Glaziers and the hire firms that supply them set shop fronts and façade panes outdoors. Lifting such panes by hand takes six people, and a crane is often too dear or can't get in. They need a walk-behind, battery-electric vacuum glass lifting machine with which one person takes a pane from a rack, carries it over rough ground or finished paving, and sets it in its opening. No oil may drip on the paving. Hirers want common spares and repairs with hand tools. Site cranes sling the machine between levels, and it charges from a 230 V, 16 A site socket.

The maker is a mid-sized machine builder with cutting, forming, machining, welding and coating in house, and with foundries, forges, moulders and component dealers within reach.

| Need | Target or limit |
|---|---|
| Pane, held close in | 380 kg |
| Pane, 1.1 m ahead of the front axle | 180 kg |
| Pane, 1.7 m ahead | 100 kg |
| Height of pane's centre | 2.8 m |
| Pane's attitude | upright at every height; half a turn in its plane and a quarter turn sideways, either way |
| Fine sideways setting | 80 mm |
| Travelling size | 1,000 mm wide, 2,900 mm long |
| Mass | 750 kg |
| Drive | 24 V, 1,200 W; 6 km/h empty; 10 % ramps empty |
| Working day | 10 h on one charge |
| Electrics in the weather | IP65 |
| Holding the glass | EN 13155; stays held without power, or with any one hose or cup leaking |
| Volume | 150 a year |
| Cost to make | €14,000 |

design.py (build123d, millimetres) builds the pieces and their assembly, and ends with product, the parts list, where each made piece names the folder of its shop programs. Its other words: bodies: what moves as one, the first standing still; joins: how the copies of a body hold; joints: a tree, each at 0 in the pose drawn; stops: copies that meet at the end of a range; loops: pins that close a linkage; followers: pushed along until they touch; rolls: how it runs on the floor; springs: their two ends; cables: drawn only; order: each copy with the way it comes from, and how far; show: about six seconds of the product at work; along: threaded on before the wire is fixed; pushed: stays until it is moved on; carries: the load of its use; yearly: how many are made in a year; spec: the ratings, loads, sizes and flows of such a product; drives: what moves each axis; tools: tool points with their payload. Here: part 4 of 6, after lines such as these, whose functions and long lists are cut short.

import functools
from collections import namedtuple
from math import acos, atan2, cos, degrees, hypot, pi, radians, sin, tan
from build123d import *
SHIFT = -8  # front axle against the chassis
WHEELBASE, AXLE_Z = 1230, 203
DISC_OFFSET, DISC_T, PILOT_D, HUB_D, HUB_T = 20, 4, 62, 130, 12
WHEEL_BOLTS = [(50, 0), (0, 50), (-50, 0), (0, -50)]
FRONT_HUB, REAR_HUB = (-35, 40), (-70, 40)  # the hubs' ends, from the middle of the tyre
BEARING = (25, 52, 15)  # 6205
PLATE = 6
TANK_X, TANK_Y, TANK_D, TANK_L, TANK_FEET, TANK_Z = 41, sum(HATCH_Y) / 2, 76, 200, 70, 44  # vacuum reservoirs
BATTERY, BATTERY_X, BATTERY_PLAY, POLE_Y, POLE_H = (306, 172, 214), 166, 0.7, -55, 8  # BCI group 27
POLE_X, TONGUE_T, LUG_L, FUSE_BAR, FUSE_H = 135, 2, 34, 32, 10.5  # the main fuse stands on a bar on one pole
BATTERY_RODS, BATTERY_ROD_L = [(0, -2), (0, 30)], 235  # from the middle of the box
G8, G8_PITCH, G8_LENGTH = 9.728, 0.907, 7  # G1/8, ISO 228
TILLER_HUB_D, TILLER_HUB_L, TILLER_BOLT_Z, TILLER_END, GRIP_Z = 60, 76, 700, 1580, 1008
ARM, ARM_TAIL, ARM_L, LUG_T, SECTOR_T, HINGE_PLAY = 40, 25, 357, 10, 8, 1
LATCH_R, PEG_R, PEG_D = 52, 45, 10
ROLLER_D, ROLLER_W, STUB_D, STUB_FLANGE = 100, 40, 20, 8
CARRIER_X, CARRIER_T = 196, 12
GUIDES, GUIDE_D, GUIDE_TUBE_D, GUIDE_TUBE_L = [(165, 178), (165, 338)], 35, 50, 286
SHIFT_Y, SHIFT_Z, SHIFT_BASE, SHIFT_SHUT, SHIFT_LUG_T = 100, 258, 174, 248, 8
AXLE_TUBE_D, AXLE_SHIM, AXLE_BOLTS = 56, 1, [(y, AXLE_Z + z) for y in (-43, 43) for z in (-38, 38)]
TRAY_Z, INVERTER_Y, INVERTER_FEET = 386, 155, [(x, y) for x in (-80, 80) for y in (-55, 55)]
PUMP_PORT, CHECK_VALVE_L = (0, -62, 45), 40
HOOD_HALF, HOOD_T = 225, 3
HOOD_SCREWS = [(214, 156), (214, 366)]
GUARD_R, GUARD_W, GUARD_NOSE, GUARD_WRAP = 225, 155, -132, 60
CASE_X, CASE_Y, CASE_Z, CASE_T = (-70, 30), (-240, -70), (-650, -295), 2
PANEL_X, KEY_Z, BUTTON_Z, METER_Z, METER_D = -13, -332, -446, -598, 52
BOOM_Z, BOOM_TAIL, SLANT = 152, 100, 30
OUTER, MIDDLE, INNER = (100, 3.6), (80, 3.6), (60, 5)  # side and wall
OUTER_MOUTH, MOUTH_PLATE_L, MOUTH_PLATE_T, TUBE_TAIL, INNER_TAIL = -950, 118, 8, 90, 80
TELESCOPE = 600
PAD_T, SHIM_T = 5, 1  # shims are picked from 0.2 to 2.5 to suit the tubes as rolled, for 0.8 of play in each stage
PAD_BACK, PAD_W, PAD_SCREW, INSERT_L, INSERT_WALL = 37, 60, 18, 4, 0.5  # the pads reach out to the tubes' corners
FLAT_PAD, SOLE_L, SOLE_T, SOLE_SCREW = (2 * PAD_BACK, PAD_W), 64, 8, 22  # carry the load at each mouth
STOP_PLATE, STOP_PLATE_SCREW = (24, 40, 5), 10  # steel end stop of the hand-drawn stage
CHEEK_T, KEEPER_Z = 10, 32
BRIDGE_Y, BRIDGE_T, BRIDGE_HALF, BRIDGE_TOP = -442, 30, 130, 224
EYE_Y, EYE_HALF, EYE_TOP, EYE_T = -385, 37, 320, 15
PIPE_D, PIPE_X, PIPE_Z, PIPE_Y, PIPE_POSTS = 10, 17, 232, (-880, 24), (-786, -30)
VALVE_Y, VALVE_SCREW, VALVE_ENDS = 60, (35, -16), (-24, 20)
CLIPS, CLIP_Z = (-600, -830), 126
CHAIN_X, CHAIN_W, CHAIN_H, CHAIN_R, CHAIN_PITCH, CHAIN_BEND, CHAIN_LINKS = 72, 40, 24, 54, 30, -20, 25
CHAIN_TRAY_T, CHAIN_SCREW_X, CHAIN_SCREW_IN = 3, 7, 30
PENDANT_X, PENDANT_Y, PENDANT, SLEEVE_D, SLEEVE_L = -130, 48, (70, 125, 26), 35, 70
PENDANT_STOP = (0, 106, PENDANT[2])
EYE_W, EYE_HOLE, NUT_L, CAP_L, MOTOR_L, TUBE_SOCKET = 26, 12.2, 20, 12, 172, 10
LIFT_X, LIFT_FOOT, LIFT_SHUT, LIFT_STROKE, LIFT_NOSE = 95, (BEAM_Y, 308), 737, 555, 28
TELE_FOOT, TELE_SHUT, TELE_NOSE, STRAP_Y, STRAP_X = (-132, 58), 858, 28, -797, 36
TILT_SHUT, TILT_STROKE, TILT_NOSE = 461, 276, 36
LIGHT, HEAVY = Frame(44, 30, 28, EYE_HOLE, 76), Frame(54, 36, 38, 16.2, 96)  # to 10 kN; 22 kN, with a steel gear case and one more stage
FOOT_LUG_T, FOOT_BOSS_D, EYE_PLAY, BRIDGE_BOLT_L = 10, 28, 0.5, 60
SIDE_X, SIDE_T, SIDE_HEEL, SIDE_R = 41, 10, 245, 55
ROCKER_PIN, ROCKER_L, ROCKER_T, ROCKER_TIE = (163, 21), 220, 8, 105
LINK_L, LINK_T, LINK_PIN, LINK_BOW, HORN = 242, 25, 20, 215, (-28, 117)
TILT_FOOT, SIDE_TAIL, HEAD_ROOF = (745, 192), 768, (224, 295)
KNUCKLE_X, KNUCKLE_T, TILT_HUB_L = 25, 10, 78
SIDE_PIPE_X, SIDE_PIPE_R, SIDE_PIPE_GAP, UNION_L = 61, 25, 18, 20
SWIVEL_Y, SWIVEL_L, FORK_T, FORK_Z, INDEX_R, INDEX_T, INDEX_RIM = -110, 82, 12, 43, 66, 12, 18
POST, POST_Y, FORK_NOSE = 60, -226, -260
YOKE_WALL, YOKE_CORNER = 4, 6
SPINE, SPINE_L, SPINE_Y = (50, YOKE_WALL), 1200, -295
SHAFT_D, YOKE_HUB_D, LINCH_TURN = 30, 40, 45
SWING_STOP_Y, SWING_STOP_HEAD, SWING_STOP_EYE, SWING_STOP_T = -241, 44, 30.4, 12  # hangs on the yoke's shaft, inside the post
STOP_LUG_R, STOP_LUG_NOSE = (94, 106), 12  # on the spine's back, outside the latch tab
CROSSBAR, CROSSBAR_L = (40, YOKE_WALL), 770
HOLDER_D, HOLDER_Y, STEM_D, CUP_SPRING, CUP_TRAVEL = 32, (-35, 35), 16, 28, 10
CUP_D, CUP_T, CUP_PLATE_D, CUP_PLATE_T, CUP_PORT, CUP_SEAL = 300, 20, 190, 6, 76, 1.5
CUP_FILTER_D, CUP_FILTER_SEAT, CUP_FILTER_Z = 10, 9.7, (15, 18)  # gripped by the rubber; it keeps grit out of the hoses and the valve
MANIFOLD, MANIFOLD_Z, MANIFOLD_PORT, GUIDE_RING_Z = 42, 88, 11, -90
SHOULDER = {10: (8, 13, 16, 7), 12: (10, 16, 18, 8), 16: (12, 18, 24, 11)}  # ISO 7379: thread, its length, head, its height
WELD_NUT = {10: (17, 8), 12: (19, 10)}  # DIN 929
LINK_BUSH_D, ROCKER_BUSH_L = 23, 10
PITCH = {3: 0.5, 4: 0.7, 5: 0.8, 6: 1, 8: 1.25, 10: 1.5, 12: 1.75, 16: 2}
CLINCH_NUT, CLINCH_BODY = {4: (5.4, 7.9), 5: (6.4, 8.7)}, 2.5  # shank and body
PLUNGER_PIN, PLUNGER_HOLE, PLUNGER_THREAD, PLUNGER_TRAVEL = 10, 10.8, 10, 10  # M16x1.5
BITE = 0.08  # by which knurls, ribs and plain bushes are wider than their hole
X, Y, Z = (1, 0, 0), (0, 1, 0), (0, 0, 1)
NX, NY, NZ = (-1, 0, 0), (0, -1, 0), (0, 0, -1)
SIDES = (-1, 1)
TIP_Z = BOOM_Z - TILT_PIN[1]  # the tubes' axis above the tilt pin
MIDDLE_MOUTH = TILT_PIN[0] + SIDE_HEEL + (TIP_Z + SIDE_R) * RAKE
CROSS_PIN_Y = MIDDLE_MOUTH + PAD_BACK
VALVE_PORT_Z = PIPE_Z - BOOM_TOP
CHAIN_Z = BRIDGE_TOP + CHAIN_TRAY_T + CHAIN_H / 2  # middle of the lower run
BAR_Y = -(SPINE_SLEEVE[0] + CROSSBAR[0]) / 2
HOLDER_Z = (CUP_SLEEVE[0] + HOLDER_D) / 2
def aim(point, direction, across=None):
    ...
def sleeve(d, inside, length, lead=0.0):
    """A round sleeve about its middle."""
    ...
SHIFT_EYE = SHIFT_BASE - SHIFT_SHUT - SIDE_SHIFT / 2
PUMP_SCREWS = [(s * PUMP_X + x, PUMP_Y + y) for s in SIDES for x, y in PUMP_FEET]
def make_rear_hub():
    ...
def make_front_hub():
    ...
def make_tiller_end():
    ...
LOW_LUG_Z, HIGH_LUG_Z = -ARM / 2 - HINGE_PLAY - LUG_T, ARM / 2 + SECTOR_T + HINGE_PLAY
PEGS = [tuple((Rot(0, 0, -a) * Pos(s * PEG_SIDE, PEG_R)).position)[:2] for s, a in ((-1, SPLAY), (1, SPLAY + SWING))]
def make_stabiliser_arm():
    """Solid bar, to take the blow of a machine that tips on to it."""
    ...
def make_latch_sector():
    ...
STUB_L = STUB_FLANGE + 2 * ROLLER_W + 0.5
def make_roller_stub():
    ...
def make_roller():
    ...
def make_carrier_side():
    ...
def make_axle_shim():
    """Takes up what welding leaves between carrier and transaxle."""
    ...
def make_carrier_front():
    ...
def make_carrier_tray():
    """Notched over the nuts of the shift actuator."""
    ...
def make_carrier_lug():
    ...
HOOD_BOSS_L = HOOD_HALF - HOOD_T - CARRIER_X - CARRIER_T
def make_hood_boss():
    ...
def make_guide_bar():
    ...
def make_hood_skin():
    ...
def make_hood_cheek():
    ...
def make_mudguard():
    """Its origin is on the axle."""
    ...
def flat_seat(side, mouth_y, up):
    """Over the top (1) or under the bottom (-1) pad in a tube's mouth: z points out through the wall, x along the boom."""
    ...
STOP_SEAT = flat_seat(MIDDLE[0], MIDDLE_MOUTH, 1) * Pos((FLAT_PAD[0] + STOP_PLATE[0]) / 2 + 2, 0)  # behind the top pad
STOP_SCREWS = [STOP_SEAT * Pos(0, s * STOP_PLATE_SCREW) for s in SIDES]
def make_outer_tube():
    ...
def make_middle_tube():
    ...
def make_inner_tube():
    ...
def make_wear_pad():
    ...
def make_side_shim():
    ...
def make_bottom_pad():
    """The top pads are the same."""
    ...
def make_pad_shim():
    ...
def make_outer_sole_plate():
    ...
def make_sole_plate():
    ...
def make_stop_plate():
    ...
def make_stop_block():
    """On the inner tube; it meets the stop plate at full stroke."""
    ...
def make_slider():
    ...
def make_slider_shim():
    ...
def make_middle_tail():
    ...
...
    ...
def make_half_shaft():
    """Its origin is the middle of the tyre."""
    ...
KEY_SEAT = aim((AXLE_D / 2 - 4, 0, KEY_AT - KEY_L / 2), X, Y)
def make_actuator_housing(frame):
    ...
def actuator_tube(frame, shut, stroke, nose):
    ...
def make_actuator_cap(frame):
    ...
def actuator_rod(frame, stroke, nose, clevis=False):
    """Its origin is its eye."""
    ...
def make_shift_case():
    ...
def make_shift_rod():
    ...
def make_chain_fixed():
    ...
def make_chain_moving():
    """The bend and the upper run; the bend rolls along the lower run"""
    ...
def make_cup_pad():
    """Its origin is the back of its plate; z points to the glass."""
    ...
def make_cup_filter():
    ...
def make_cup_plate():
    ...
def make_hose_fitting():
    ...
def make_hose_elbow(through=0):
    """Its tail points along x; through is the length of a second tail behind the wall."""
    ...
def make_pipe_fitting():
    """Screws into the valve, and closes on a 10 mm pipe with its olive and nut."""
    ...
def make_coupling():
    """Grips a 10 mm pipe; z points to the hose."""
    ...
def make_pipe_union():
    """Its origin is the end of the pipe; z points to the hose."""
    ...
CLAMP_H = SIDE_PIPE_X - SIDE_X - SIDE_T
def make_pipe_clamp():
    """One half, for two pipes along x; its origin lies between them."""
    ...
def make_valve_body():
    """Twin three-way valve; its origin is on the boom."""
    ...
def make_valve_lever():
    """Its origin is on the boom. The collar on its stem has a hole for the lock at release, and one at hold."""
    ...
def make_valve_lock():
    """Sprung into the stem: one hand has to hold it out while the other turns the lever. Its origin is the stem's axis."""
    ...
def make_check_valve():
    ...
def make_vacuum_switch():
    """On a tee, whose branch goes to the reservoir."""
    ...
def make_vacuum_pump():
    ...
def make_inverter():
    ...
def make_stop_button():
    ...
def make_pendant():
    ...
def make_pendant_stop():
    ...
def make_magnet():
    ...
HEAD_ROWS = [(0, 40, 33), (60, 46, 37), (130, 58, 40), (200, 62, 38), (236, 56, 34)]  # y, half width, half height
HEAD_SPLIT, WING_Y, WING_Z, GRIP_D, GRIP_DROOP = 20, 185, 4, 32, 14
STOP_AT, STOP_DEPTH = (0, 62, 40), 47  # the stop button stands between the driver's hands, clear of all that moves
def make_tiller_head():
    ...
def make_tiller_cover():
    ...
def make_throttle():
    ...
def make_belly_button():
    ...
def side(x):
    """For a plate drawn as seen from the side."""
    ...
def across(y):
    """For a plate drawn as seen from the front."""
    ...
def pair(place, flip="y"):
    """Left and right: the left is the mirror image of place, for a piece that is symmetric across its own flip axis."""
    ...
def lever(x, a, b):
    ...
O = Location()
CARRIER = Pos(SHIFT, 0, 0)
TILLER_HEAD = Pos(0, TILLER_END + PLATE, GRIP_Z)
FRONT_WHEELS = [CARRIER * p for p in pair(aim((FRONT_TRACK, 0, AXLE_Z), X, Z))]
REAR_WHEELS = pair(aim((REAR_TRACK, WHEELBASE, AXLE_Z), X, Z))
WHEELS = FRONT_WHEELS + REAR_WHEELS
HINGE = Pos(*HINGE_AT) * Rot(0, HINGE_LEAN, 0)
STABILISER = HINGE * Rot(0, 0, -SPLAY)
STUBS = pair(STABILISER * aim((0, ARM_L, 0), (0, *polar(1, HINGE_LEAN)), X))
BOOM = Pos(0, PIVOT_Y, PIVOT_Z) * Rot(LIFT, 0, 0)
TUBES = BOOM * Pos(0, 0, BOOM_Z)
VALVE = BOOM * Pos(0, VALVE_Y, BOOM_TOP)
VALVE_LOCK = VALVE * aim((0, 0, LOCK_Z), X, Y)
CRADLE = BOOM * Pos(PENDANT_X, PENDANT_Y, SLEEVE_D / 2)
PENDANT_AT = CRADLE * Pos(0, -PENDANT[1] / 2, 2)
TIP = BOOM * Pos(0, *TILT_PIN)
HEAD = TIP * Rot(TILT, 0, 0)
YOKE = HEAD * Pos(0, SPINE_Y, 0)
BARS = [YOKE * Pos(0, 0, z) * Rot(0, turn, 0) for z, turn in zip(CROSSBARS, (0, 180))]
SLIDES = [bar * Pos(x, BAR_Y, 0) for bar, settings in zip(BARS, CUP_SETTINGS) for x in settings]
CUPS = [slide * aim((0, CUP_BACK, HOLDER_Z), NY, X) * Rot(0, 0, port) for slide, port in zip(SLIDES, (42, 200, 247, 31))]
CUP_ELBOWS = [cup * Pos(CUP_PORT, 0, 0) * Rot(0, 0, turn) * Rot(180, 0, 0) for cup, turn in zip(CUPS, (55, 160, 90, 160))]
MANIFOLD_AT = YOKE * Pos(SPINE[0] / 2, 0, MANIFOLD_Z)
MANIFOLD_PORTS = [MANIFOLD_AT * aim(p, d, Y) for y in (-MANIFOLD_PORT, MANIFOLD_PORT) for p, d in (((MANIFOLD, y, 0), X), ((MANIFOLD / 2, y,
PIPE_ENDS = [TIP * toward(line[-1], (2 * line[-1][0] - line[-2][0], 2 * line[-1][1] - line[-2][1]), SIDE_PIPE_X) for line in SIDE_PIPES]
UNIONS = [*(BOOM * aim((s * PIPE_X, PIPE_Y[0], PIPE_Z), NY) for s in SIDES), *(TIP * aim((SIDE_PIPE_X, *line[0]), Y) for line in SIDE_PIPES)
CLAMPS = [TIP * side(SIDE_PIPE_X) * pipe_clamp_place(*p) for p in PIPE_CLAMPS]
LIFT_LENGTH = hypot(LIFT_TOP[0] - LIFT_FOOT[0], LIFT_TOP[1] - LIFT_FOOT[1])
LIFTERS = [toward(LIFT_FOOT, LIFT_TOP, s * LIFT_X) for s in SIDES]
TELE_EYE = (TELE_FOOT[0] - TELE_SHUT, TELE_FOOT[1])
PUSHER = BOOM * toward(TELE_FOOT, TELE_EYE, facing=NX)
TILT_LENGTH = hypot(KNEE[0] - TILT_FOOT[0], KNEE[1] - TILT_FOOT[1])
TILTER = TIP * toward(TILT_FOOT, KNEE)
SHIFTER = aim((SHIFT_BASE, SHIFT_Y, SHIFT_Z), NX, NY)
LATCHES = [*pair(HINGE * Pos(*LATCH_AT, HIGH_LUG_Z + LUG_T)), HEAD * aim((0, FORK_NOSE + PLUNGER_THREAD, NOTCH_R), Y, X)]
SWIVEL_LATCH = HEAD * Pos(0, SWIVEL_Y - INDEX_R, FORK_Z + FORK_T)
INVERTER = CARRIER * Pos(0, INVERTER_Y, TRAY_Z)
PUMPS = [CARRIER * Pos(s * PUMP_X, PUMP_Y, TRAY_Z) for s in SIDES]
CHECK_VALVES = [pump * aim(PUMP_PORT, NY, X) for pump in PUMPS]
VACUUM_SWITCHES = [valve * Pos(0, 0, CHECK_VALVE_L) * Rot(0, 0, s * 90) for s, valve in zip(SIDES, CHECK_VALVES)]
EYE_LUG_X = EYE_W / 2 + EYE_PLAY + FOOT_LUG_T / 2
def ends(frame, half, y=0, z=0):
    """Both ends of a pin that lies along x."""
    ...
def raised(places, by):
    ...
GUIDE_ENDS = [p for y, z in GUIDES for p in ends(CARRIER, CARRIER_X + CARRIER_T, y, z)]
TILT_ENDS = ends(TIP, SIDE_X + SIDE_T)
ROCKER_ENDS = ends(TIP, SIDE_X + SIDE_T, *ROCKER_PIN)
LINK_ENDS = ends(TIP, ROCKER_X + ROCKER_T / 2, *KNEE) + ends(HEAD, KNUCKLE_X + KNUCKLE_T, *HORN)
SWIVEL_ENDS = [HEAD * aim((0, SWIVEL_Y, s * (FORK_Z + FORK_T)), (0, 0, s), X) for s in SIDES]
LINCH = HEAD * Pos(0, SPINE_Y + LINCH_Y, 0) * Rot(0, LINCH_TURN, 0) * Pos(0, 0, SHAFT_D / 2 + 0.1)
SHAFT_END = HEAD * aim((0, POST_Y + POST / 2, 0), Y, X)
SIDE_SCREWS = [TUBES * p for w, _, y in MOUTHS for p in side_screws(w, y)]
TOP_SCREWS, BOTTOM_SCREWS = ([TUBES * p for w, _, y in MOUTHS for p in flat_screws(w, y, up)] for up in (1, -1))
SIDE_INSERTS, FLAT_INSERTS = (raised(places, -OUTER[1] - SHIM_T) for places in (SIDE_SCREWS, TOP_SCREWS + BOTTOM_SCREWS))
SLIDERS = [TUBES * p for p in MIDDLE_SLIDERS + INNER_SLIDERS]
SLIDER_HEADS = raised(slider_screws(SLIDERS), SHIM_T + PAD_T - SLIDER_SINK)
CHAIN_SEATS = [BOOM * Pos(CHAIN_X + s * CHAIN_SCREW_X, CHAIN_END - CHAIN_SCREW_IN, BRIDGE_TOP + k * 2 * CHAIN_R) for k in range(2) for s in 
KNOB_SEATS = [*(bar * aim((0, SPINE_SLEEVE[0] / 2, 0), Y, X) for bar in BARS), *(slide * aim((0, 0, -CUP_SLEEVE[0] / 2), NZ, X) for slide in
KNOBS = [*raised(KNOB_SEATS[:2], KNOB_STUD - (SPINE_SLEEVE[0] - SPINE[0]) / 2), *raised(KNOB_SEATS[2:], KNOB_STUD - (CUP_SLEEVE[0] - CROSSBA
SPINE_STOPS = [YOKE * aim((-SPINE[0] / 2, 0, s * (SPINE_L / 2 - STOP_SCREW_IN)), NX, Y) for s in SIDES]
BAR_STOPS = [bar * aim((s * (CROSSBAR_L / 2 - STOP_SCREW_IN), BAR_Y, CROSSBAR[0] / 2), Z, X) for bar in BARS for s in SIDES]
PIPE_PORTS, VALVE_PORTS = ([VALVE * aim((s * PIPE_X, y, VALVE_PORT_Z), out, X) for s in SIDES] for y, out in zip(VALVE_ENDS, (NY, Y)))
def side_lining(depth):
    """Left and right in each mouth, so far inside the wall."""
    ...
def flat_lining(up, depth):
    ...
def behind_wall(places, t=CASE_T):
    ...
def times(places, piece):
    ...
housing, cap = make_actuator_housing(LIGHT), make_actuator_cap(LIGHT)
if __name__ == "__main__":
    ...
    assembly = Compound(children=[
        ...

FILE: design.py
        across(TILLER_END + PLATE / 2) * Pos(0, GRIP_Z) * make_tiller_end(),  # Tiller end-1
        aim((TILLER_HUB_D / 2 + PLATE, WHEELBASE, TILLER_BOLT_Z), X) * make_cap_screw(10, 90),  # Tiller bolt-1
        aim((-TILLER_HUB_D / 2 - PLATE, WHEELBASE, TILLER_BOLT_Z), NX) * make_lock_nut(10),  # Tiller nut-1
        TILLER_HEAD * make_tiller_head(),  # Tiller head-1
        TILLER_HEAD * make_tiller_cover(),  # Tiller cover-1
        TILLER_HEAD * Pos(0, WING_Y, WING_Z) * make_throttle(),  # Throttle-1
        TILLER_HEAD * Pos(0, HEAD_ROWS[-1][0], 0) * make_belly_button(),  # Belly button-1
        TILLER_HEAD * Pos(*STOP_AT) * make_stop_button(),  # Stop button-1
        *times([TILLER_HEAD * aim((0, -PLATE, s * 18), NY) for s in SIDES], make_cap_screw(8, 20)),  # Tiller screw

        *times(WHEELS, make_tyre()),  # Tyre
        *times(WHEELS, make_rim()),  # Rim
        *times([w * Pos(x, y, DISC_OFFSET + DISC_T) for w in WHEELS for x, y in WHEEL_BOLTS], make_hex_bolt(12, 16)),  # Wheel bolt
        *times(FRONT_WHEELS, make_front_hub()),  # Front hub
        *times(REAR_WHEELS, make_rear_hub()),  # Rear hub
        *times([w * Pos(0, 0, z) for w in REAR_WHEELS for z in (REAR_HUB[0], REAR_HUB[1] - BEARING[2])], ring(33.6, BEARING[0], 0, BEARING[2])),  # Hub bearing inner
        *times([w * Pos(0, 0, z) for w in REAR_WHEELS for z in (REAR_HUB[0], REAR_HUB[1] - BEARING[2])], ring(BEARING[1], 33.7, 0, BEARING[2])),  # Hub bearing outer
        *times(raised(WHEELS, FRONT_HUB[1]), make_washer(10)),  # Hub washer
        *times(raised(WHEELS, FRONT_HUB[1] + 2.5), make_hex_bolt(10, 20)),  # Hub screw
        *times(FRONT_WHEELS, make_half_shaft()),  # Half shaft
        *times([w * KEY_SEAT for w in FRONT_WHEELS], make_key()),  # Key

        *times([CARRIER * side(s * (CARRIER_X + CARRIER_T / 2)) for s in SIDES], make_carrier_side()),  # Carrier side
        CARRIER * across(-98) * make_carrier_front(),  # Carrier front-1
        CARRIER * Pos(0, 0, TRAY_Z) * make_carrier_tray(),  # Carrier tray-1
        CARRIER * Pos(0, 0, SHIFT_Z) * make_carrier_lug(),  # Carrier lug-1
        *times([p for y, z in HOOD_SCREWS for p in ends(CARRIER, CARRIER_X + CARRIER_T + HOOD_BOSS_L / 2, y, z)], make_hood_boss()),  # Hood boss
        *times([CARRIER * aim((0, y, z), X) for y, z in GUIDES], make_guide_bar()),  # Guide bar
        *times(GUIDE_ENDS, make_washer(44)),  # Guide washer
        *times(raised(GUIDE_ENDS, 4), make_hex_bolt(12, 25)),  # Guide screw
        CARRIER * SHIFTER * make_shift_case(),  # Shift actuator-1
        SHIFTER * Pos(0, 0, SHIFT_BASE - SHIFT_EYE) * make_shift_rod(),  # Shift rod-1
        *times([aim((x, SHIFT_Y, SHIFT_Z - 11), NZ) for x in (SHIFT_EYE, SHIFT_BASE + SHIFT)], make_shoulder_bolt(10, 20)),  # Shift bolt
        *times([Pos(x, SHIFT_Y, SHIFT_Z + 11) for x in (SHIFT_EYE, SHIFT_BASE + SHIFT)], make_lock_nut(8)),  # Shift nut
        CARRIER * make_transaxle(),  # Transaxle-1
        *times([CARRIER * side(s * (CARRIER_X - AXLE_SHIM / 2)) for s in SIDES], make_axle_shim()),  # Axle shim
        *times([p for y, z in AXLE_BOLTS for p in ends(CARRIER, CARRIER_X + CARRIER_T, y, z)], make_hex_bolt(10, 25)),  # Axle bolt
        INVERTER * make_inverter(),  # Inverter-1
        *times([INVERTER * Pos(x, y, 10) for x, y in INVERTER_FEET], make_cap_screw(6, 16)),  # Inverter screw
        *times(PUMPS, make_vacuum_pump()),  # Vacuum pump
        *times([CARRIER * Pos(*p, TRAY_Z + PLATE) for p in PUMP_SCREWS], make_cap_screw(5, 12)),  # Pump screw
        *times(CHECK_VALVES, make_check_valve()),  # Check valve
        *times(VACUUM_SWITCHES, make_vacuum_switch()),  # Vacuum switch
        CARRIER * side(0) * make_hood_skin(),  # Hood skin-1
        *times([CARRIER * side(s * (HOOD_HALF - HOOD_T / 2)) for s in SIDES], make_hood_cheek()),  # Hood cheek
        *times([CARRIER * side(s * (HOOD_HALF + GUARD_W / 2)) * Pos(0, AXLE_Z) for s in SIDES], make_mudguard()),  # Mudguard
        *times([p for y, z in HOOD_SCREWS for p in ends(CARRIER, HOOD_HALF, y, z)], make_button_screw(8, 16)),  # Hood screw

        *times(pair(STABILISER, "x"), make_stabiliser_arm()),  # Stabiliser arm
        *times(pair(STABILISER * Pos(0, 0, (ARM + SECTOR_T) / 2), "z"), make_latch_sector()),  # Latch sector
        *times(STUBS, make_roller_stub()),  # Roller stub
        *times([stub * Pos(0, 0, STUB_FLANGE + 0.2 + k * (ROLLER_W + 0.1)) for stub in STUBS for k in range(2)], make_roller()),  # Roller
        *times(raised(STUBS, STUB_L), make_washer(10)),  # Roller washer
        *times(raised(STUBS, STUB_L + 2.5), make_hex_bolt(10, 20)),  # Roller screw
        *times(pair(HINGE * aim((0, 0, LOW_LUG_Z), NZ, X)), make_shoulder_bolt(16, 70)),  # Hinge bolt
        *times(pair(HINGE * Pos(0, 0, HIGH_LUG_Z + LUG_T)), make_plain_nut(12, *WELD_NUT[12])),  # Hinge nut
        *times([p for peg in PEGS for p in pair(HINGE * aim((*peg, LOW_LUG_Z), NZ, X))], make_cap_screw(PEG_D, 30)),  # Arm stop
        *times(LATCHES, plunger_body(16, *PLUNGER_SIZES)),  # Latch body
        *times(LATCHES, plunger(*PLUNGER_SIZES)),  # Latch pin
        SWIVEL_LATCH * plunger_body(24, *SWIVEL_PLUNGER_SIZES),  # Swivel latch body-1
        SWIVEL_LATCH * plunger(*SWIVEL_PLUNGER_SIZES),  # Swivel latch pin-1

        TUBES * make_outer_tube(),  # Outer tube-1
        TUBES * aim((0, BOOM_TAIL, 0), Y, X) * make_boom_cap(),  # Boom cap-1
        *times([TUBES * side(s * (OUTER[0] + MOUTH_PLATE_T) / 2) * Pos(OUTER_MOUTH, 0) for s in SIDES], make_outer_mouth_plate()),  # Outer mouth plate
        *times([TUBES * flat_seat(OUTER[0], OUTER_MOUTH, up) for up in SIDES], make_outer_sole_plate()),  # Outer sole plate
        *times([BOOM * side(s * (CHEEK_X - CHEEK_T / 2)) for s in SIDES], make_boom_cheek()),  # Boom cheek
        BOOM * across(BRIDGE_Y) * make_lift_bridge(),  # Lift bridge-1
        BOOM * across(EYE_Y) * make_lifting_eye(),  # Lifting eye-1
        *times([BOOM * side(s * (EYE_HALF + PLATE / 2)) for s in SIDES], make_eye_rib()),  # Eye rib
        *times([BOOM * across(y) for y in PIPE_POSTS], make_pipe_post()),  # Pipe post
        *times([BOOM * aim((s * PIPE_X, sum(PIPE_Y) / 2, PIPE_Z), Y) for s in SIDES], make_boom_pipe()),  # Boom pipe
        BOOM * Pos(0, 0, BRIDGE_TOP) * make_chain_tray(),  # Chain tray-1
        *times([BOOM * across(y) * Pos(OUTER[0] / 2, CLIP_Z) for y in CLIPS], make_cable_clip()),  # Cable clip
        BOOM * Pos(0, STRAP_Y, 0) * make_strap_block(),  # Strap block-1
        BOOM * Pos(0, STRAP_Y, 0) * make_actuator_strap(),  # Actuator strap-1
        *times([BOOM * aim((s * STRAP_X, STRAP_Y, STRAP_Z - 2), NZ, X) for s in SIDES], make_cap_screw(6, 12)),  # Strap screw
        BOOM * side(0) * make_pivot_pin(),  # Pivot pin-1
        BOOM * side(CHEEK_X) * make_keeper(),  # Keeper-1
        BOOM * side(CHEEK_X + PLATE) * make_hex_bolt(12, 25),  # Pivot screw-1
        BOOM * side(CHEEK_X + PLATE) * Pos(0, KEEPER_Z) * make_hex_bolt(8, 16),  # Keeper screw-1
        BOOM * side(PENDANT_X) * make_cradle_sleeve(),  # Cradle sleeve-1
        CRADLE * make_cradle(),  # Cradle-1
        *times([BOOM * aim((PENDANT_X + s * 18, 0, -20), NZ, X) for s in SIDES], make_set_screw(8, 10)),  # Cradle screw
        PENDANT_AT * make_pendant(),  # Pendant-1
        PENDANT_AT * Pos(*PENDANT_STOP) * make_pendant_stop(),  # Pendant stop-1
        PENDANT_AT * Pos(0, PENDANT[1] / 2, 0) * make_magnet(),  # Pendant magnet-1
        VALVE * make_valve_body(),  # Vacuum valve-1
        VALVE * make_valve_lever(),  # Valve lever-1
        VALVE_LOCK * make_valve_lock(),  # Valve lock-1
        *times([VALVE * Pos(s * VALVE_SCREW[0], VALVE_SCREW[1], 6) for s in SIDES], make_cap_screw(4, 10)),  # Valve screw
        *times(VALVE_PORTS, make_hose_fitting()),  # Valve fitting
        *times(PIPE_PORTS, make_pipe_fitting()),  # Pipe fitting
        BOOM * Pos(CHAIN_X, 0, CHAIN_Z) * make_chain_fixed(),  # Chain fixed run-1
        BOOM * Pos(CHAIN_X, 0, CHAIN_Z) * make_chain_moving(),  # Chain moving run-1
        *times(raised(CHAIN_SEATS, CHAIN_TRAY_T + 3), make_button_screw(5, 16)),  # Chain screw
        *times(behind_wall(CHAIN_SEATS, 0), make_lock_nut(5)),  # Chain nut
        *times(UNIONS, make_pipe_union()),  # Pipe union

        *times(LIFTERS, housing),  # Lift motor
        *times(LIFTERS, actuator_tube(LIGHT, LIFT_SHUT, LIFT_STROKE, LIFT_NOSE)),  # Lift tube
        *times(raised(LIFTERS, LIFT_SHUT - LIFT_NOSE - CAP_L), cap),  # Lift cap

        *times(raised(LIFTERS, LIFT_LENGTH), actuator_rod(LIGHT, LIFT_STROKE, LIFT_NOSE)),  # Lift rod
        *times(ends(O, LIFT_X + EYE_LUG_X + FOOT_LUG_T / 2, *LIFT_FOOT), make_shoulder_bolt(12, 45)),  # Foot bolt
        *times([aim((s * (LIFT_X - EYE_LUG_X - FOOT_LUG_T / 2), *LIFT_FOOT), (-s, 0, 0), Y) for s in SIDES], make_lock_nut(10)),  # Foot nut
        *times(ends(BOOM, BRIDGE_HALF, BRIDGE_Y, BOOM_Z), make_shoulder_bolt(12, BRIDGE_BOLT_L)),  # Bridge bolt
        PUSHER * housing,  # Telescope motor-1
        PUSHER * actuator_tube(LIGHT, TELE_SHUT, TELESCOPE, TELE_NOSE),  # Telescope tube-1
        PUSHER * Pos(0, 0, TELE_SHUT - TELE_NOSE - CAP_L) * cap,  # Telescope cap-1
        PUSHER * Pos(0, 0, TELE_SHUT) * actuator_rod(LIGHT, TELESCOPE, TELE_NOSE),  # Telescope rod-1
        *times(ends(BOOM, (OUTER[0] + EYE_W) / 4 + EYE_PLAY / 2, *TELE_FOOT), make_telescope_boss()),  # Telescope boss
        ends(BOOM, CHEEK_X, *TELE_FOOT)[1] * make_cap_screw(12, 140),  # Telescope bolt-1
        ends(BOOM, CHEEK_X, *TELE_FOOT)[0] * make_lock_nut(12),  # Telescope nut-1
        ends(BOOM, EYE_LUG_X + FOOT_LUG_T / 2, *TELE_EYE)[1] * make_shoulder_bolt(12, 45),  # Push bolt-1
        ends(BOOM, EYE_LUG_X + FOOT_LUG_T / 2, *TELE_EYE)[0] * make_lock_nut(10),  # Push nut-1

        TUBES * make_middle_tube(),  # Middle tube-1
        *times([BOOM * side(s * EYE_LUG_X) * Pos(*TELE_EYE) for s in SIDES], make_push_lug()),  # Push lug
        *times([TUBES * side(s * (MIDDLE[0] + MOUTH_PLATE_T) / 2) * Pos(MIDDLE_MOUTH, 0) for s in SIDES], make_mouth_plate()),  # Mouth plate
        *times([TUBES * flat_seat(MIDDLE[0], MIDDLE_MOUTH, up) for up in SIDES], make_sole_plate()),  # Sole plate
        TUBES * aim((0, TUBE_TAIL, 0), Y, X) * make_middle_tail(),  # Middle tail-1
        *times(side_lining(SHIM_T + PAD_T / 2), make_wear_pad()),  # Wear pad
        *times(side_lining(SHIM_T / 2), make_side_shim()),  # Side shim
        *times(flat_lining(1, SHIM_T + PAD_T), make_bottom_pad()),  # Top pad
        *times(flat_lining(-1, SHIM_T + PAD_T), make_bottom_pad()),  # Bottom pad
        *times(flat_lining(1, SHIM_T) + flat_lining(-1, SHIM_T), make_pad_shim()),  # Pad shim
        *times(SIDE_INSERTS, make_insert(5)),  # Side insert
        *times(FLAT_INSERTS, make_insert(6)),  # Pad insert
        *times(raised(SIDE_SCREWS, MOUTH_PLATE_T), make_button_screw(5, 16)),  # Mouth screw
        *times(raised(TOP_SCREWS, SOLE_T), make_button_screw(6, 16)),  # Top screw
        *times(raised(BOTTOM_SCREWS, SOLE_T), make_button_screw(6, 16)),  # Sole screw
        *times(raised(SLIDERS, SHIM_T), make_slider()),  # Slider
        *times(SLIDERS, make_slider_shim()),  # Slider shim
        *times(SLIDER_HEADS[:8], make_sunk_screw(8)),  # Slider screw
        *times(SLIDER_HEADS[8:], make_sunk_screw(10)),  # Inner slider screw
        TUBES * STOP_SEAT * Pos(0, 0, -MIDDLE[1] - STOP_PLATE[2]) * make_stop_plate(),  # Stop plate-1
        *times([TUBES * p for p in STOP_SCREWS], make_button_screw(8, 8)),  # Stop screw
        TUBES * STOP_SEAT * Pos(STOP_PLATE[0] + TELESCOPE, 0, (INNER[0] - MIDDLE[0]) / 2) * make_stop_block(),  # Stop block-1
        TUBES * aim((-MIDDLE[0] / 2 - MOUTH_PLATE_T, CROSS_PIN_Y, 0), NX, Z) * make_cross_pin(),  # Cross pin-1

        TUBES * make_inner_tube(),  # Inner tube-1
        TUBES * aim((0, INNER_TAIL, 0), Y, X) * make_inner_tail(),  # Inner tail-1
        TIP * side(-SIDE_X - SIDE_T / 2) * make_left_side_plate(),  # Left side plate-1
        TIP * side(SIDE_X + SIDE_T / 2) * make_right_side_plate(),  # Right side plate-1
        TIP * Pos(0, 0, TIP_Z - INNER[0] / 2) * make_head_floor(),  # Head floor-1
        TIP * Pos(0, 0, TIP_Z + INNER[0] / 2) * make_head_roof(),  # Head roof-1
        TIP * Pos(0, 0, ANCHOR_Z) * make_chain_anchor(),  # Chain anchor-1
        TIP * side(SIDE_PIPE_X) * make_upper_pipe(),  # Upper pipe-1
        TIP * side(SIDE_PIPE_X) * make_lower_pipe(),  # Lower pipe-1
        *times([clamp * Rot(turn, 0, 0) for turn in (180, 0) for clamp in CLAMPS], make_pipe_clamp()),  # Pipe clamp
        *times(raised(CLAMPS, CLAMP_H), make_button_screw(5, 30)),  # Clamp screw
        *times(PIPE_ENDS, make_coupling()),  # Quick coupling
        TILTER * make_actuator_housing(HEAVY),  # Tilt motor-1
        TILTER * actuator_tube(HEAVY, TILT_SHUT, TILT_STROKE, TILT_NOSE),  # Tilt tube-1
        TILTER * Pos(0, 0, TILT_SHUT - TILT_NOSE - CAP_L) * make_actuator_cap(HEAVY),  # Tilt cap-1
        TILTER * Pos(0, 0, TILT_LENGTH) * actuator_rod(HEAVY, TILT_STROKE, TILT_NOSE, clevis=True),  # Tilt rod-1
        TIP * Pos(0, *TILT_FOOT) * make_tilt_clevis(),  # Tilt clevis-1
        ends(TIP, SIDE_X + SIDE_T, *TILT_FOOT)[0] * make_hex_bolt(16, 130),  # Tilt bolt-1
        ends(TIP, SIDE_X + SIDE_T, *TILT_FOOT)[1] * make_lock_nut(16),  # Tilt nut-1
        *times([TIP * lever(s * ROCKER_X, ROCKER_PIN, KNEE) for s in SIDES], make_rocker()),  # Rocker
        TIP * lever(0, ROCKER_PIN, KNEE) * Pos(ROCKER_TIE, 0) * make_rocker_tie(),  # Rocker tie-1
        *times(ends(TIP, ROCKER_X, *ROCKER_PIN), sleeve(LINK_BUSH_D + BITE, LINK_PIN, ROCKER_BUSH_L)),  # Rocker bush
        TIP * side(0) * Pos(*ROCKER_PIN) * make_rocker_pin(),  # Rocker pin-1
        *times(ROCKER_ENDS, make_washer(10)),  # Rocker washer
        *times(raised(ROCKER_ENDS, 2.5), make_hex_bolt(10, 20)),  # Rocker screw
        TIP * lever(0, HORN_AT, KNEE) * make_tilt_link(),  # Tilt link-1
        *times([TIP * side(0) * Pos(*p) for p in (KNEE, HORN_AT)], sleeve(LINK_BUSH_D + BITE, LINK_PIN, LINK_T)),  # Link bush
        TIP * side(0) * Pos(*KNEE) * make_knee_pin(),  # Knee pin-1
        HEAD * side(0) * Pos(*HORN) * make_horn_pin(),  # Horn pin-1
        *times(ends(HEAD, (KNUCKLE_X + LINK_T / 2) / 2, *HORN), make_link_spacer()),  # Link spacer
        *times(LINK_ENDS, make_washer(10)),  # Link washer
        *times(raised(LINK_ENDS, 2.5), make_hex_bolt(10, 20)),  # Link screw
        TIP * side(0) * make_tilt_pin(),  # Tilt pin-1
        *times([*TILT_ENDS, *SWIVEL_ENDS, SHAFT_END], make_washer(12)),  # Head washer
        *times(raised([*TILT_ENDS, *SWIVEL_ENDS, SHAFT_END], 3), make_hex_bolt(12, 25)),  # Head screw

        *times([HEAD * side(s * (KNUCKLE_X + KNUCKLE_T / 2)) for s in SIDES], make_knuckle_plate()),  # Knuckle plate
        HEAD * side(0) * make_tilt_hub(),  # Tilt hub-1
        HEAD * Pos(0, SWIVEL_Y, 0) * make_swivel_post(),  # Swivel post-1
        HEAD * Pos(0, SWIVEL_Y, INDEX_Z) * make_index_plate(),  # Index plate-1
        *times([*ends(HEAD, TILT_HUB_L / 2), *(HEAD * aim((0, SWIVEL_Y, s * SWIVEL_L / 2), (0, 0, s)) for s in SIDES)], make_flanged_bush(25)),  # Head bush
        HEAD * Pos(0, SWIVEL_Y, 0) * make_swivel_pin(),  # Swivel pin-1
        HEAD * Pos(0, 0, FORK_Z) * make_fork_top(),  # Fork top-1
        HEAD * Pos(0, 0, -FORK_Z) * make_fork_bottom(),  # Fork bottom-1
        HEAD * Pos(0, POST_Y, 0) * make_fork_post(),  # Fork post-1
        HEAD * across(FORK_NOSE + PLUNGER_THREAD / 2) * make_latch_tab(),  # Latch tab-1
        HEAD * across(SWING_STOP_Y) * make_swing_stop(),  # Swing stop-1
        HEAD * Rot(0, LINCH_TURN, 0) * aim((0, POST_Y - POST / 2, 0), NY, Z) * make_yoke_shaft(),  # Yoke shaft-1
        HEAD * aim((0, SPINE_Y + LINCH_Y + 4.1, 0), NY) * ring(50, 30.3, -3, 0),  # Yoke washer-1
        LINCH * make_linch_pin(),  # Linch pin-1
        LINCH * make_linch_ring(),  # Linch ring-1

        YOKE * make_spine(),  # Spine-1
        YOKE * aim((0, (DISC_Y + HUB_FRONT) / 2, 0), Y) * make_yoke_hub(),  # Yoke hub-1
        YOKE * aim((0, SPINE[0] / 2, 0), Y, X) * make_index_disc(),  # Index disc-1
        YOKE * Pos(0, SPINE[0] / 2, STOP_LUG_R[0]) * make_stop_lug(),  # Stop lug-1
        YOKE * across(0) * Pos(SPINE[0] / 2, GUIDE_RING_Z) * make_hose_ring(),  # Hose ring-1
        *times([YOKE * aim((0, HUB_FRONT, 0), NY), YOKE * aim((0, DISC_Y, 0), Y)], make_flanged_bush(30)),  # Yoke bush
        *times([YOKE * aim((0, 0, s * SPINE_L / 2), (0, 0, s), X) for s in SIDES], tube_plug(SPINE[0], SPINE[0], SPINE[1], YOKE_CORNER)),  # Spine plug
        MANIFOLD_AT * make_manifold(),  # Manifold-1
        *times([MANIFOLD_AT * aim((MANIFOLD, 0, s * 14), X, Y) for s in SIDES], make_cap_screw(4, 50)),  # Manifold screw
        *times(MANIFOLD_PORTS, make_hose_fitting()),  # Hose fitting
        *times(BARS, make_spine_sleeve()),  # Spine sleeve
        *times([bar * Pos(0, BAR_Y, 0) for bar in BARS], make_crossbar()),  # Crossbar
        *times([bar * aim((s * CROSSBAR_L / 2, BAR_Y, 0), (s, 0, 0), Y) for bar in BARS for s in SIDES], tube_plug(CROSSBAR[0], CROSSBAR[0], CROSSBAR[1], YOKE_CORNER)),  # Bar plug
        *times(SPINE_STOPS + BAR_STOPS, make_cap_screw(4, 6)),  # End stop
        *times(SLIDES, make_cup_sleeve()),  # Cup sleeve
        *times([slide * aim((0, sum(HOLDER_Y) / 2, HOLDER_Z), Y) for slide in SLIDES], make_cup_holder()),  # Cup holder
        *times(KNOB_SEATS, make_plain_nut(10, *WELD_NUT[10])),  # Weld nut
        *times(KNOBS[:2], make_star_knob(dog=True)),  # Spine knob
        *times(KNOBS[2:], make_star_knob()),  # Star knob
        *times([cup * Rot(180, 0, 0) for cup in CUPS], make_cup_stem()),  # Cup stem
        *times([cup * Rot(180, 0, 0) for cup in CUPS], make_cup_spring()),  # Cup spring
        *times(CUPS, make_cup_plate()),  # Cup plate
        *times(CUPS, make_cup_pad()),  # Cup pad
        *times([cup * Pos(CUP_PORT, 0, CUP_FILTER_Z[0]) for cup in CUPS], make_cup_filter()),  # Cup filter
        *times(raised(CUPS, CUP_PLATE_T), ring(16, 10.7, 0, CUP_SEAL)),  # Cup seal
        *times(raised(CUPS, CUP_PLATE_T + CUP_SEAL), make_cap_screw(10, 20)),  # Cup screw
        *times(CUP_ELBOWS, make_hose_elbow()),  # Cup elbow
    ])


# ======================================================================== The product
ORANGE, RED, PALE, ZINC, BLACK, BLUE = "#f07d14 paint", "#b4202c paint", "#d9dad6 paint", "zinc steel", "black plastic", "#1f62a8 plastic"
S355, S235, C45, ALLOY = "structural steel S355", "mild steel S235", "steel C45", "alloy steel 42CrMo4"


def made(material, finish, names):
    return {n: {"folder": n.lower().replace(" ", "_"), "material": material, "finish": finish} for n in names.split(", ")}


def standard(size, names, **more):
    return {n: {"bought": size, **more} for n in names.split(", ")}


def unit(name, material, finish, grams, *threads):
    return {"bought": name, "material": material, "finish": finish, "grams": grams, **({"threads": list(threads)} if threads else {})}


def thread(d, start, along, length, male=False):
    return {"male": male, "d": d, "pitch": PITCH.get(d, G8_PITCH), "from": list(start), "to": list(Vector(start) + Vector(along) * length)}


def stub_thread(d, length, pitch=None):
    return {**thread(d, (0, 0, 0), NZ, length, True), **({"pitch": pitch} if pitch else {})}


def actuator(link, name, tube_grams, rod_grams, case="aluminium case", case_grams=3300, cap_grams=40):
    return {f"{link} motor": unit(name, f"{case}, 24 V motor, gears and brake", BLACK, case_grams), f"{link} tube": unit(name, "aluminium", "aluminium", tube_grams),
            f"{link} cap": unit(name, "pa6, with the rod wiper", BLACK, cap_grams), f"{link} rod": unit(name, "stainless steel 304", "chrome", rod_grams)}


def bush(size, grams, kind="flanged"):
    return unit(f"{kind} composite bush {size}", "mild steel strip with sintered bronze and PTFE lining", "tin-plated steel", grams)


def shoulder_bolt(d, length, grams):
    size, threaded, _, _ = SHOULDER[d]
    return unit(f"ground shoulder bolt ISO 7379, shoulder {d} x {length}, thread M{size}, 12.9", "alloy steel 12.9", "blackened steel", grams, thread(size, (0, 0, -length), NZ, threaded, True))


TRANSAXLE = "transaxle gear motor 24 V 1200 W AC, 40:1, with differential, spring brake and encoder"
WHEEL = "turf wheel 16 x 6.50-8, 10 ply, foam-filled, four-bolt rim, 750 kg at 6 km/h"  # a front wheel carries 470 kg at the rated load, and 610 with the pane at the side
TILLER = "tiller head with throttle wings, belly switch and a seat for a stop button, 24 V"
PENDANT_UNIT = "wired pendant, ten buttons and a twist-release emergency stop, 24 V"
SHIFT_UNIT = "electric linear actuator 24 V, 4500 N, 8 mm/s, stroke 100"
PLUNGER = "index plunger M16x1.5, short, hardened pin 10, travel 10"
SWIVEL_PLUNGER = "index plunger M24x2, short, hardened pin 16, travel 15"
CHAIN = "drag chain 40 x 24, radius 54, with end brackets"
CUP = "vacuum cup 300 mm, ribbed, on an aluminium plate, G1/8 port"
VALVE_UNIT = "twin 3/2 vacuum valve, G1/8, with lever, sprung safety lock and two-pole position switch"

pieces = {
    **made(S355, ORANGE, "Floor plate, Top plate, Chassis side, Chassis web, Bulkhead, Nose plate, Guide tube, Nose lug, Foot beam, Beam cap, Foot lug, Riser, Mast, Gauge plate, Pivot boss, Deck side, Deck floor, Deck top, Towing eye, Weight pin, Weight spacer, Steering column, Stop peg, Switch shelf, Switch plate, Low lug, High lug"),
    **made(S355, ORANGE, "Carrier side, Carrier front, Carrier tray, Carrier lug, Hood boss, Tiller hub, Tiller plate, Tiller web, Tiller end, Stabiliser arm, Latch sector, Roller stub"),
    **made(S355, ORANGE, "Outer tube, Boom cap, Boom cheek, Telescope boss, Lift bridge, Lifting eye, Eye rib, Pipe post, Strap block, Outer mouth plate, Outer sole plate, Middle tube, Middle tail, Push lug, Mouth plate, Sole plate, Inner tube, Inner tail, Stop block, Left side plate, Right side plate, Tilt clevis, Head floor, Head roof"),
    **made(S235, ORANGE, "Battery box, Box front, Box back, Battery frame, Lid, Belly plate, Hood skin, Hood cheek, Mudguard, Charger roof, Cable clip, Chain tray, Chain anchor, Cradle sleeve, Cradle"),
    **made(S235, RED, "Counterweight"),
    **made(S235, PALE, "Control case, Case top, Case bottom, Control cover"),
    **made(S355, "black paint", "Spindle, Stop disc, Rear axle"),
    **made(S355, ZINC, "Front hub, Rear hub, Rocker, Rocker tie, Tilt link, Knuckle plate, Tilt hub, Swivel post, Index plate, Fork top, Fork bottom, Fork post, Latch tab, Spine, Yoke hub, Index disc, Spine sleeve, Crossbar, Cup sleeve, Cup holder"),
    **made(S235, ZINC, "Battery clamp, Axle shim, Side shim, Pad shim, Slider shim, Stop plate, Keeper, Actuator strap, Link spacer, Hose ring"),
    **made(ALLOY, ZINC, "Pivot pin, Tilt pin, Rocker pin, Knee pin, Horn pin, Swivel pin, Yoke shaft, Cup stem"),  # from quenched and tempered bar
    **made(C45, "chrome", "Guide bar"),
    **made("stainless steel 304", "stainless steel", "Cup spring, Overload spring, Upper pipe, Lower pipe"),
    **made("stainless steel 304", ORANGE, "Boom pipe"),  # rain water passes through the pipes, and their bores can't be coated
    **made("acetal (POM)", BLACK, "Wear pad, Bottom pad, Slider"),
    "Top pad": {"folder": "bottom_pad", "material": "acetal (POM)", "finish": BLACK},
    **made("acetal (POM)", "white plastic", "Roller"),
    **made("aluminium 6061-T6", "aluminium", "Manifold"),
    **made("aluminium 5052-H32", "aluminium", "Data plate"),
    **made("FR4", "green plastic", "Relay board"),
    **made(S355, ZINC, "Swing stop, Stop lug"),
    # Screws in tapped holes go in with medium thread locker, and pipe threads with sealant; neither is drawn
    **standard("ISO4017 M8x16", "Keeper screw, Pole screw"),
    **standard("ISO4017 M8x25", "Setting screw"),
    **standard("ISO4017 M10x20", "Hub screw, Roller screw, Rocker screw, Link screw"),
    **standard("ISO4017 M10x25", "Axle bolt"),
    **standard("ISO4017 M12x16", "Wheel bolt"),
    **standard("ISO4017 M12x25", "Guide screw, Pivot screw, Head screw"),
    **standard("ISO4762 M3x8", "Board screw"),
    **standard("ISO4762 M4x6", "End stop"),
    **standard("ISO4762 M4x10", "Valve screw"),
    **standard("ISO4762 M4x50", "Manifold screw"),
    **standard("ISO4762 M5x8", "Contactor screw, Case screw"),
    **standard("ISO4762 M5x12", "Pump screw"),
    **standard("ISO4762 M5x45", "Switch screw"),
    **standard("ISO4762 M6x12", "Strap screw"),
    **standard("ISO4762 M6x16", "Inverter screw"),
    **standard("ISO4762 M8x20", "Tiller screw"),
    **standard("ISO4762 M10x30", "Arm stop"),
    **standard("ISO4762 M10x20", "Cup screw"),
    **standard("ISO4762 M10x90", "Tiller bolt"),
    **standard("ISO4762 M12x25", "Weight screw"),
    **standard("ISO4762 M12x140", "Telescope bolt"),
    **standard("ISO7380 M4x8", "Cover screw, Charger screw"),
    **standard("ISO7380 M5x8", "Roof screw"),
    **standard("ISO7380 M5x16", "Chain screw, Mouth screw"),
    **standard("ISO7380 M5x30", "Clamp screw"),
    **standard("ISO7380 M6x10", "Belly screw"),
    **standard("ISO7380 M6x12", "Gauge screw"),
    **standard("ISO7380 M6x16", "Sole screw, Top screw"),
    **standard("ISO7380 M8x8", "Stop screw"),
    **standard("ISO7380 M8x16", "Hood screw"),
    **standard("ISO10642 M4x8", "Slider screw"),
    **standard("ISO10642 M4x10", "Inner slider screw"),
    **standard("ISO4026 M8x10", "Cradle screw"),
    **standard(f"ROD M6x{BATTERY_ROD_L}", "Battery rod"),
    **standard("ISO4035 M8", "Setting nut"),
    **standard("ISO7040 M5", "Chain nut"),
    **standard("ISO7040 M6", "Battery nut"),
    **standard("ISO7040 M8", "Shift nut, Fuse nut"),
    **standard("ISO7040 M10", "Tiller nut, Foot nut, Push nut"),
    **standard("ISO7040 M12", "Telescope nut"),
    **standard("ISO7040 M16", "Tilt nut"),
    # Every eye and hinge turns on a ground shoulder or a plain shank.
    "Shift bolt": shoulder_bolt(10, 20, 27), "Foot bolt": shoulder_bolt(12, 45, 62), "Push bolt": shoulder_bolt(12, 45, 62), "Bridge bolt": shoulder_bolt(12, BRIDGE_BOLT_L, 76), "Hinge bolt": shoulder_bolt(16, 70, 160),
    "Tilt bolt": unit("hexagon bolt with shank, ISO 4014, M16 x 130, 10.9", "alloy steel 10.9", ZINC, 240, thread(16, (0, 0, -86), NZ, 44, True)),
    **standard(f"INSERT M5x{INSERT_L}", "Side insert"),
    **standard(f"INSERT M6x{INSERT_L}", "Pad insert"),
    **standard("STANDOFF M3x10", "Standoff"),
    **standard("MAGNET 20x3", "Pendant magnet"),
    **standard("BEARING 6205", "Hub bearing inner, Hub bearing outer"),
    **standard("large washer ISO 7093 M10 x 30", "Hub washer, Roller washer, Rocker washer, Link washer", material=ZINC, finish=ZINC),
    **standard("large washer ISO 7093 M12 x 37", "Head washer", material=ZINC, finish=ZINC),
    **standard("extra large washer ISO 7094 M12 x 44", "Weight washer, Guide washer", material=ZINC, finish=ZINC),
    **standard("supporting washer 30 x 50 x 3", "Yoke washer", material=ZINC, finish=ZINC),
    **standard("thrust ball bearing 51108", "Thrust shaft washer, Thrust housing washer", material="bearing steel 100Cr6", finish="steel", grams=60),
    # The lining slides with a friction of about 0.08: the side shift takes 2 kN at the rated load.
    "Guide bush": bush("35 x 39 x 26, flange 47", 55), "Pivot bush": bush("30 x 34 x 26, flange 42", 47), "Yoke bush": bush("30 x 34 x 26, flange 42", 47), "Head bush": bush("25 x 28 x 21.5, flange 35", 24),
    "Steering bush": unit("wrapped plain bush 40 x 44 x 30", "phosphor bronze", "bronze", 62),
    "Spring washer": unit("composite thrust washer 22 x 38 x 1.5, ISO 6525", "mild steel strip with sintered bronze and PTFE lining", "tin-plated steel", 8),
    "Spindle wiper": unit("rod wiper 50 x 60 x 7", "rubber NBR", "black rubber", 8),
    "Grease nipple": unit("cone-headed grease nipple DIN 71412, M6", ZINC, ZINC, 3, stub_thread(6, 5.5)),
    "Rocker bush": bush("20 x 23 x 10", 8, "plain"), "Link bush": bush("20 x 23 x 25", 19, "plain"),
    "Key": unit("parallel key DIN 6885 A 8 x 7 x 50", C45, "steel", 21),
    **{n: unit(f"self-clinching nut M{d}", S235, ZINC, 0.9, thread(d, (0, 0, -CASE_T), Z, CASE_T + CLINCH_BODY)) for n, d in (("Small clinch nut", 4), ("Clinch nut", 5))},
    **{n: unit(f"weld nut M{d}, DIN 929", S235, ZINC, grams, thread(d, (0, 0, 0), Z, WELD_NUT[d][1])) for n, d, grams in (("Weld nut", 10, 10), ("Hinge nut", 12, 15))},
    "Linch pin": unit("linch pin 8 x 42 with its ring, DIN 11023", ZINC, ZINC, 24), "Linch ring": unit("linch pin 8 x 42 with its ring, DIN 11023", "spring steel", ZINC, 8),
    "Cross pin": unit("detent pin 12, grip 100, with ring, stainless", "stainless steel 304", "stainless steel", 100),
    **{n: unit(f"star knob 60, M10x35 stud with {point} point", "pa6, glass-filled, on a steel stud", BLACK, 70, stub_thread(10, KNOB_STUD)) for n, point in (("Spine knob", "dog"), ("Star knob", "cup"))},
    "Lid screw": unit("knurled thumb screw M5x8, head 16", "pa6, glass-filled, on a steel stud", BLACK, 4, stub_thread(5, 8)),
    "Latch body": unit(PLUNGER, ZINC, ZINC, 18, stub_thread(16, PLUNGER_THREAD, 1.5)), "Latch pin": unit(PLUNGER, C45, "steel", 45),
    "Swivel latch body": unit(SWIVEL_PLUNGER, ZINC, ZINC, 75, stub_thread(24, FORK_T, 2)), "Swivel latch pin": unit(SWIVEL_PLUNGER, ALLOY, "steel", 150),
    "Mast plug": unit("tube end plug 140 x 80", "LDPE", BLACK, 60), "Spine plug": unit("tube end plug 50 x 50", "LDPE", BLACK, 14), "Bar plug": unit("tube end plug 40 x 40", "LDPE", BLACK, 9),
    "Box grommet": unit("rubber grommet 30 x 24 x 3", "rubber EPDM", "black rubber", 4), "Mast grommet": unit("rubber grommet 30 x 24 x 5", "rubber EPDM", "black rubber", 4),
    "Inlet grommet": unit("cable entry seal 50, twelve membranes for 4 to 10 mm, IP65", "rubber EPDM", "black rubber", 22), "Outlet grommet": unit("rubber grommet 44 x 41 x 5", "rubber EPDM", "black rubber", 5),
    "Edge guard": unit("rubber edge strip for 10 mm plate", "rubber EPDM", "black rubber", 6),
    "Cover gasket": unit("self-adhesive EPDM foam sealing tape 12 x 6", "foam", "black rubber", 10),
    "Cup seal": unit("bonded sealing washer M10, 10.7 x 16 x 1.5", "stainless steel 304", "stainless steel", 1),
    "Tyre": unit(WHEEL, "rubber", "black rubber", 9500), "Rim": unit(WHEEL, "steel", "#b9bec4 paint", 2500),
    "Transaxle": unit(TRANSAXLE, "aluminium and steel", "dark grey paint", 29000, *(thread(10, (s * AXLE_FLANGE, y, z), (-s, 0, 0), 14) for s in SIDES for y, z in AXLE_BOLTS)),
    "Half shaft": unit(TRANSAXLE, ALLOY, "steel", 900, thread(10, (0, 0, FRONT_HUB[1] - 0.5), NZ, 23)),
    "Shift actuator": unit(SHIFT_UNIT, "aluminium case, 24 V motor, gears", BLACK, 2200), "Shift rod": unit(SHIFT_UNIT, "stainless steel 304", "chrome", 400),
    **actuator("Lift", "electric linear actuator 24 V, 10000 N, 7 mm/s, stroke 555, Hall pulses", 2500, 1400),
    **actuator("Telescope", "electric linear actuator 24 V, 10000 N, 8 mm/s, stroke 600, Hall pulses", 2800, 1500),
    **actuator("Tilt", f"electric linear actuator 24 V, 22000 N, 4 mm/s, stroke {TILT_STROKE}, heavy frame, fork end, rear eye 16", 1900, 1500, "steel gear case and eye", 5200, 60),
    "Chain fixed run": unit(CHAIN, "PA6-GF30", BLACK, 400), "Chain moving run": unit(CHAIN, "PA6-GF30", BLACK, 520),
    "Cup pad": unit(CUP, "rubber EPDM", "#2c2e32 rubber", 1000), "Cup plate": unit(CUP, "aluminium", "aluminium", 460, thread(G8, (CUP_PORT, 0, 0), Z, CUP_PLATE_T)),
    **{n: unit("crimped hose tail G1/8, hose 6 mm, straight", "brass", "nickel", 18, stub_thread(G8, G8_LENGTH)) for n in ("Hose fitting", "Valve fitting", "Tank fitting")},
    "Cup elbow": unit("crimped hose elbow G1/8, hose 6 mm", "brass", "nickel", 30, stub_thread(G8, 6)),
    "Mast elbow": unit("bulkhead hose elbow G1/8, hose 6 mm on both sides", "brass", "nickel", 34, stub_thread(G8, 6)),
    "Pipe fitting": unit("compression fitting G1/8 to 10 mm pipe", "brass", "nickel", 36, stub_thread(G8, G8_LENGTH)),
    "Gauge tee": unit("crimped hose tee 6 mm", "brass", "nickel", 18),
    "Pipe union": unit("push-in union 10 mm, for vacuum", "brass", "nickel", 32),
    "Quick coupling": unit("quick coupling, 10 mm compression to 6 mm hose", "brass", "brass", 70),
    "Pipe clamp": unit("half of a twin pipe clamp 10 mm, DIN 3015", "PP", "dark grey plastic", 6),

    "Vacuum valve": unit(VALVE_UNIT, "aluminium", BLACK, 380, *(thread(G8, (s * PIPE_X, y, VALVE_PORT_Z), into, 9) for s in SIDES for y, into in zip(VALVE_ENDS, (Y, NY)))),
    "Valve lever": unit(VALVE_UNIT, "stainless steel 303", "stainless steel", 130), "Valve lock": unit(VALVE_UNIT, "stainless steel 303", "stainless steel", 22),
    "Vacuum gauge": unit("vacuum dial 40 mm, -1 to 0 bar, G1/8 with hose tail at the rear", "brass and steel", "stainless steel", 55, stub_thread(G8, 8)),
    "Vacuum tank": unit("vacuum reservoir 0.7 L with drain port, G1/8", "aluminium", "aluminium", 550, *(thread(6, (s * TANK_FEET, 0, 0), Z, 7) for s in SIDES), *(thread(G8, (s * TANK_L / 2, 0, TANK_Z), (-s, 0, 0), 9) for s in SIDES), thread(G8, (0, 0, 0), Z, 9)),
    "Drain plug": unit("drain plug G1/8 with captive seal", "brass", "brass", 12, stub_thread(G8, G8_LENGTH)),
    "Water trap": unit("in-line vacuum filter and water trap, 20 ml sight bowl, water-repellent element, drain screw", "PA12, clear, and brass", "#c3ccd2 plastic", 45),
    "Cup filter": unit("sintered filter disc 10 x 3, 80 um", "sintered stainless steel", "stainless steel", 1),
    "Check valve": unit("vacuum check valve with filter, G1/8", "brass", "brass", 70, stub_thread(G8, G8_LENGTH), thread(G8, (0, 0, CHECK_VALVE_L), NZ, 9)),
    "Vacuum switch": unit("vacuum switch with two contacts, -0.6 and -0.7 bar, on a tee, G1/8, 24 V", "brass and pa6", BLACK, 90, stub_thread(G8, G8_LENGTH)),
    "Vacuum pump": unit("diaphragm vacuum pump 24 V 60 W, 35 L/min, on rubber mounts", "aluminium and steel", "dark grey plastic", 1100, thread(G8, PUMP_PORT, Y, 9)),
    "Battery": unit("sealed lead-acid battery 12 V 105 Ah, M8 terminals", "lead in ABS", "dark grey plastic", 31000, *(thread(8, (s * POLE_X, POLE_Y, BATTERY[2] + POLE_H), NZ, 16) for s in SIDES)),
    "Main fuse": unit("terminal fuse 100 A, 58 V, on its holder for an M8 battery pole", "copper", "nickel", 70, thread(8, (-FUSE_BAR, 0, TONGUE_T + FUSE_H), Z, 12, True)), "Cable lug": unit("crimp cable lug 16 mm2, M8", "copper", "nickel", 9),
    "Inverter": unit("traction inverter 24 V 150 A, with brake output", "aluminium and PC", BLACK, 1700),
    "Contactor": unit("main contactor 24 V 150 A", "copper and PA6", BLACK, 480),
    "Charger": unit("battery charger 230 V to 24 V 12 A, IP65, double-insulated, mains and output fused", "aluminium", BLUE, 1900),
    "Mains plug": unit("CEE plug 230 V 16 A", "PA6", BLUE, 130), "Plug clip": unit("snap clip for 44 mm", "PA6", BLACK, 12),
    "Key switch": unit("key switch 22 mm, two positions, 24 V", "PA6", BLACK, 45, stub_thread(22, 10, 1.5)),
    "Alarm lamp": unit("alarm lamp with sounder 22 mm, 6 to 30 V", "PC", "#d9c81e plastic", 25, stub_thread(22, 10, 1.5)),
    "Vacuum button": unit("push button 22 mm, 1 NO, 24 V", "PA6", BLACK, 30, stub_thread(22, 10, 1.5)),
    "Battery meter": unit("battery and hour meter 52 mm, 24 V", "PC", "dark grey plastic", 80, stub_thread(METER_D, 10, 1.5)),
    "Stop button": unit("emergency stop button 22 mm, 40 mm head, twist release, 2 NC", "PA6", "#c0281e plastic", 60, stub_thread(22, 10, 1.5)),
    "Isolator": unit("battery isolator with key, 24 V 150 A", "PA6", "#e0481e plastic", 60, stub_thread(22, 11, 1.5)),
    "Cable gland": unit("cable gland M20x1.5, cable 7 to 13 mm, IP68", "PA6", BLACK, 9, stub_thread(20, 10, 1.5)),
    "Twin gland": unit("cable gland M25x1.5 with a seal for two cables of 8 mm, IP68", "PA6", BLACK, 16, stub_thread(25, 10, 1.5)),
    **{n: unit(f"ring nut M{d}x1.5", "PA6", BLACK, grams, {**stub_thread(d, 5, 1.5), "male": False}) for n, d, grams in (("Panel nut", 22, 1.5), ("Gland nut", 20, 1.4), ("Twin gland nut", 25, 1.7), ("Meter nut", METER_D, 3))},
    "Overload switch": unit("plunger limit switch 24 V, IP67", "PA6", BLACK, 130),
    "Pendant": unit(PENDANT_UNIT, "ABS", "#dfe2e4 plastic", 220), "Pendant stop": unit(PENDANT_UNIT, "PA6", "#c0281e plastic", 20),
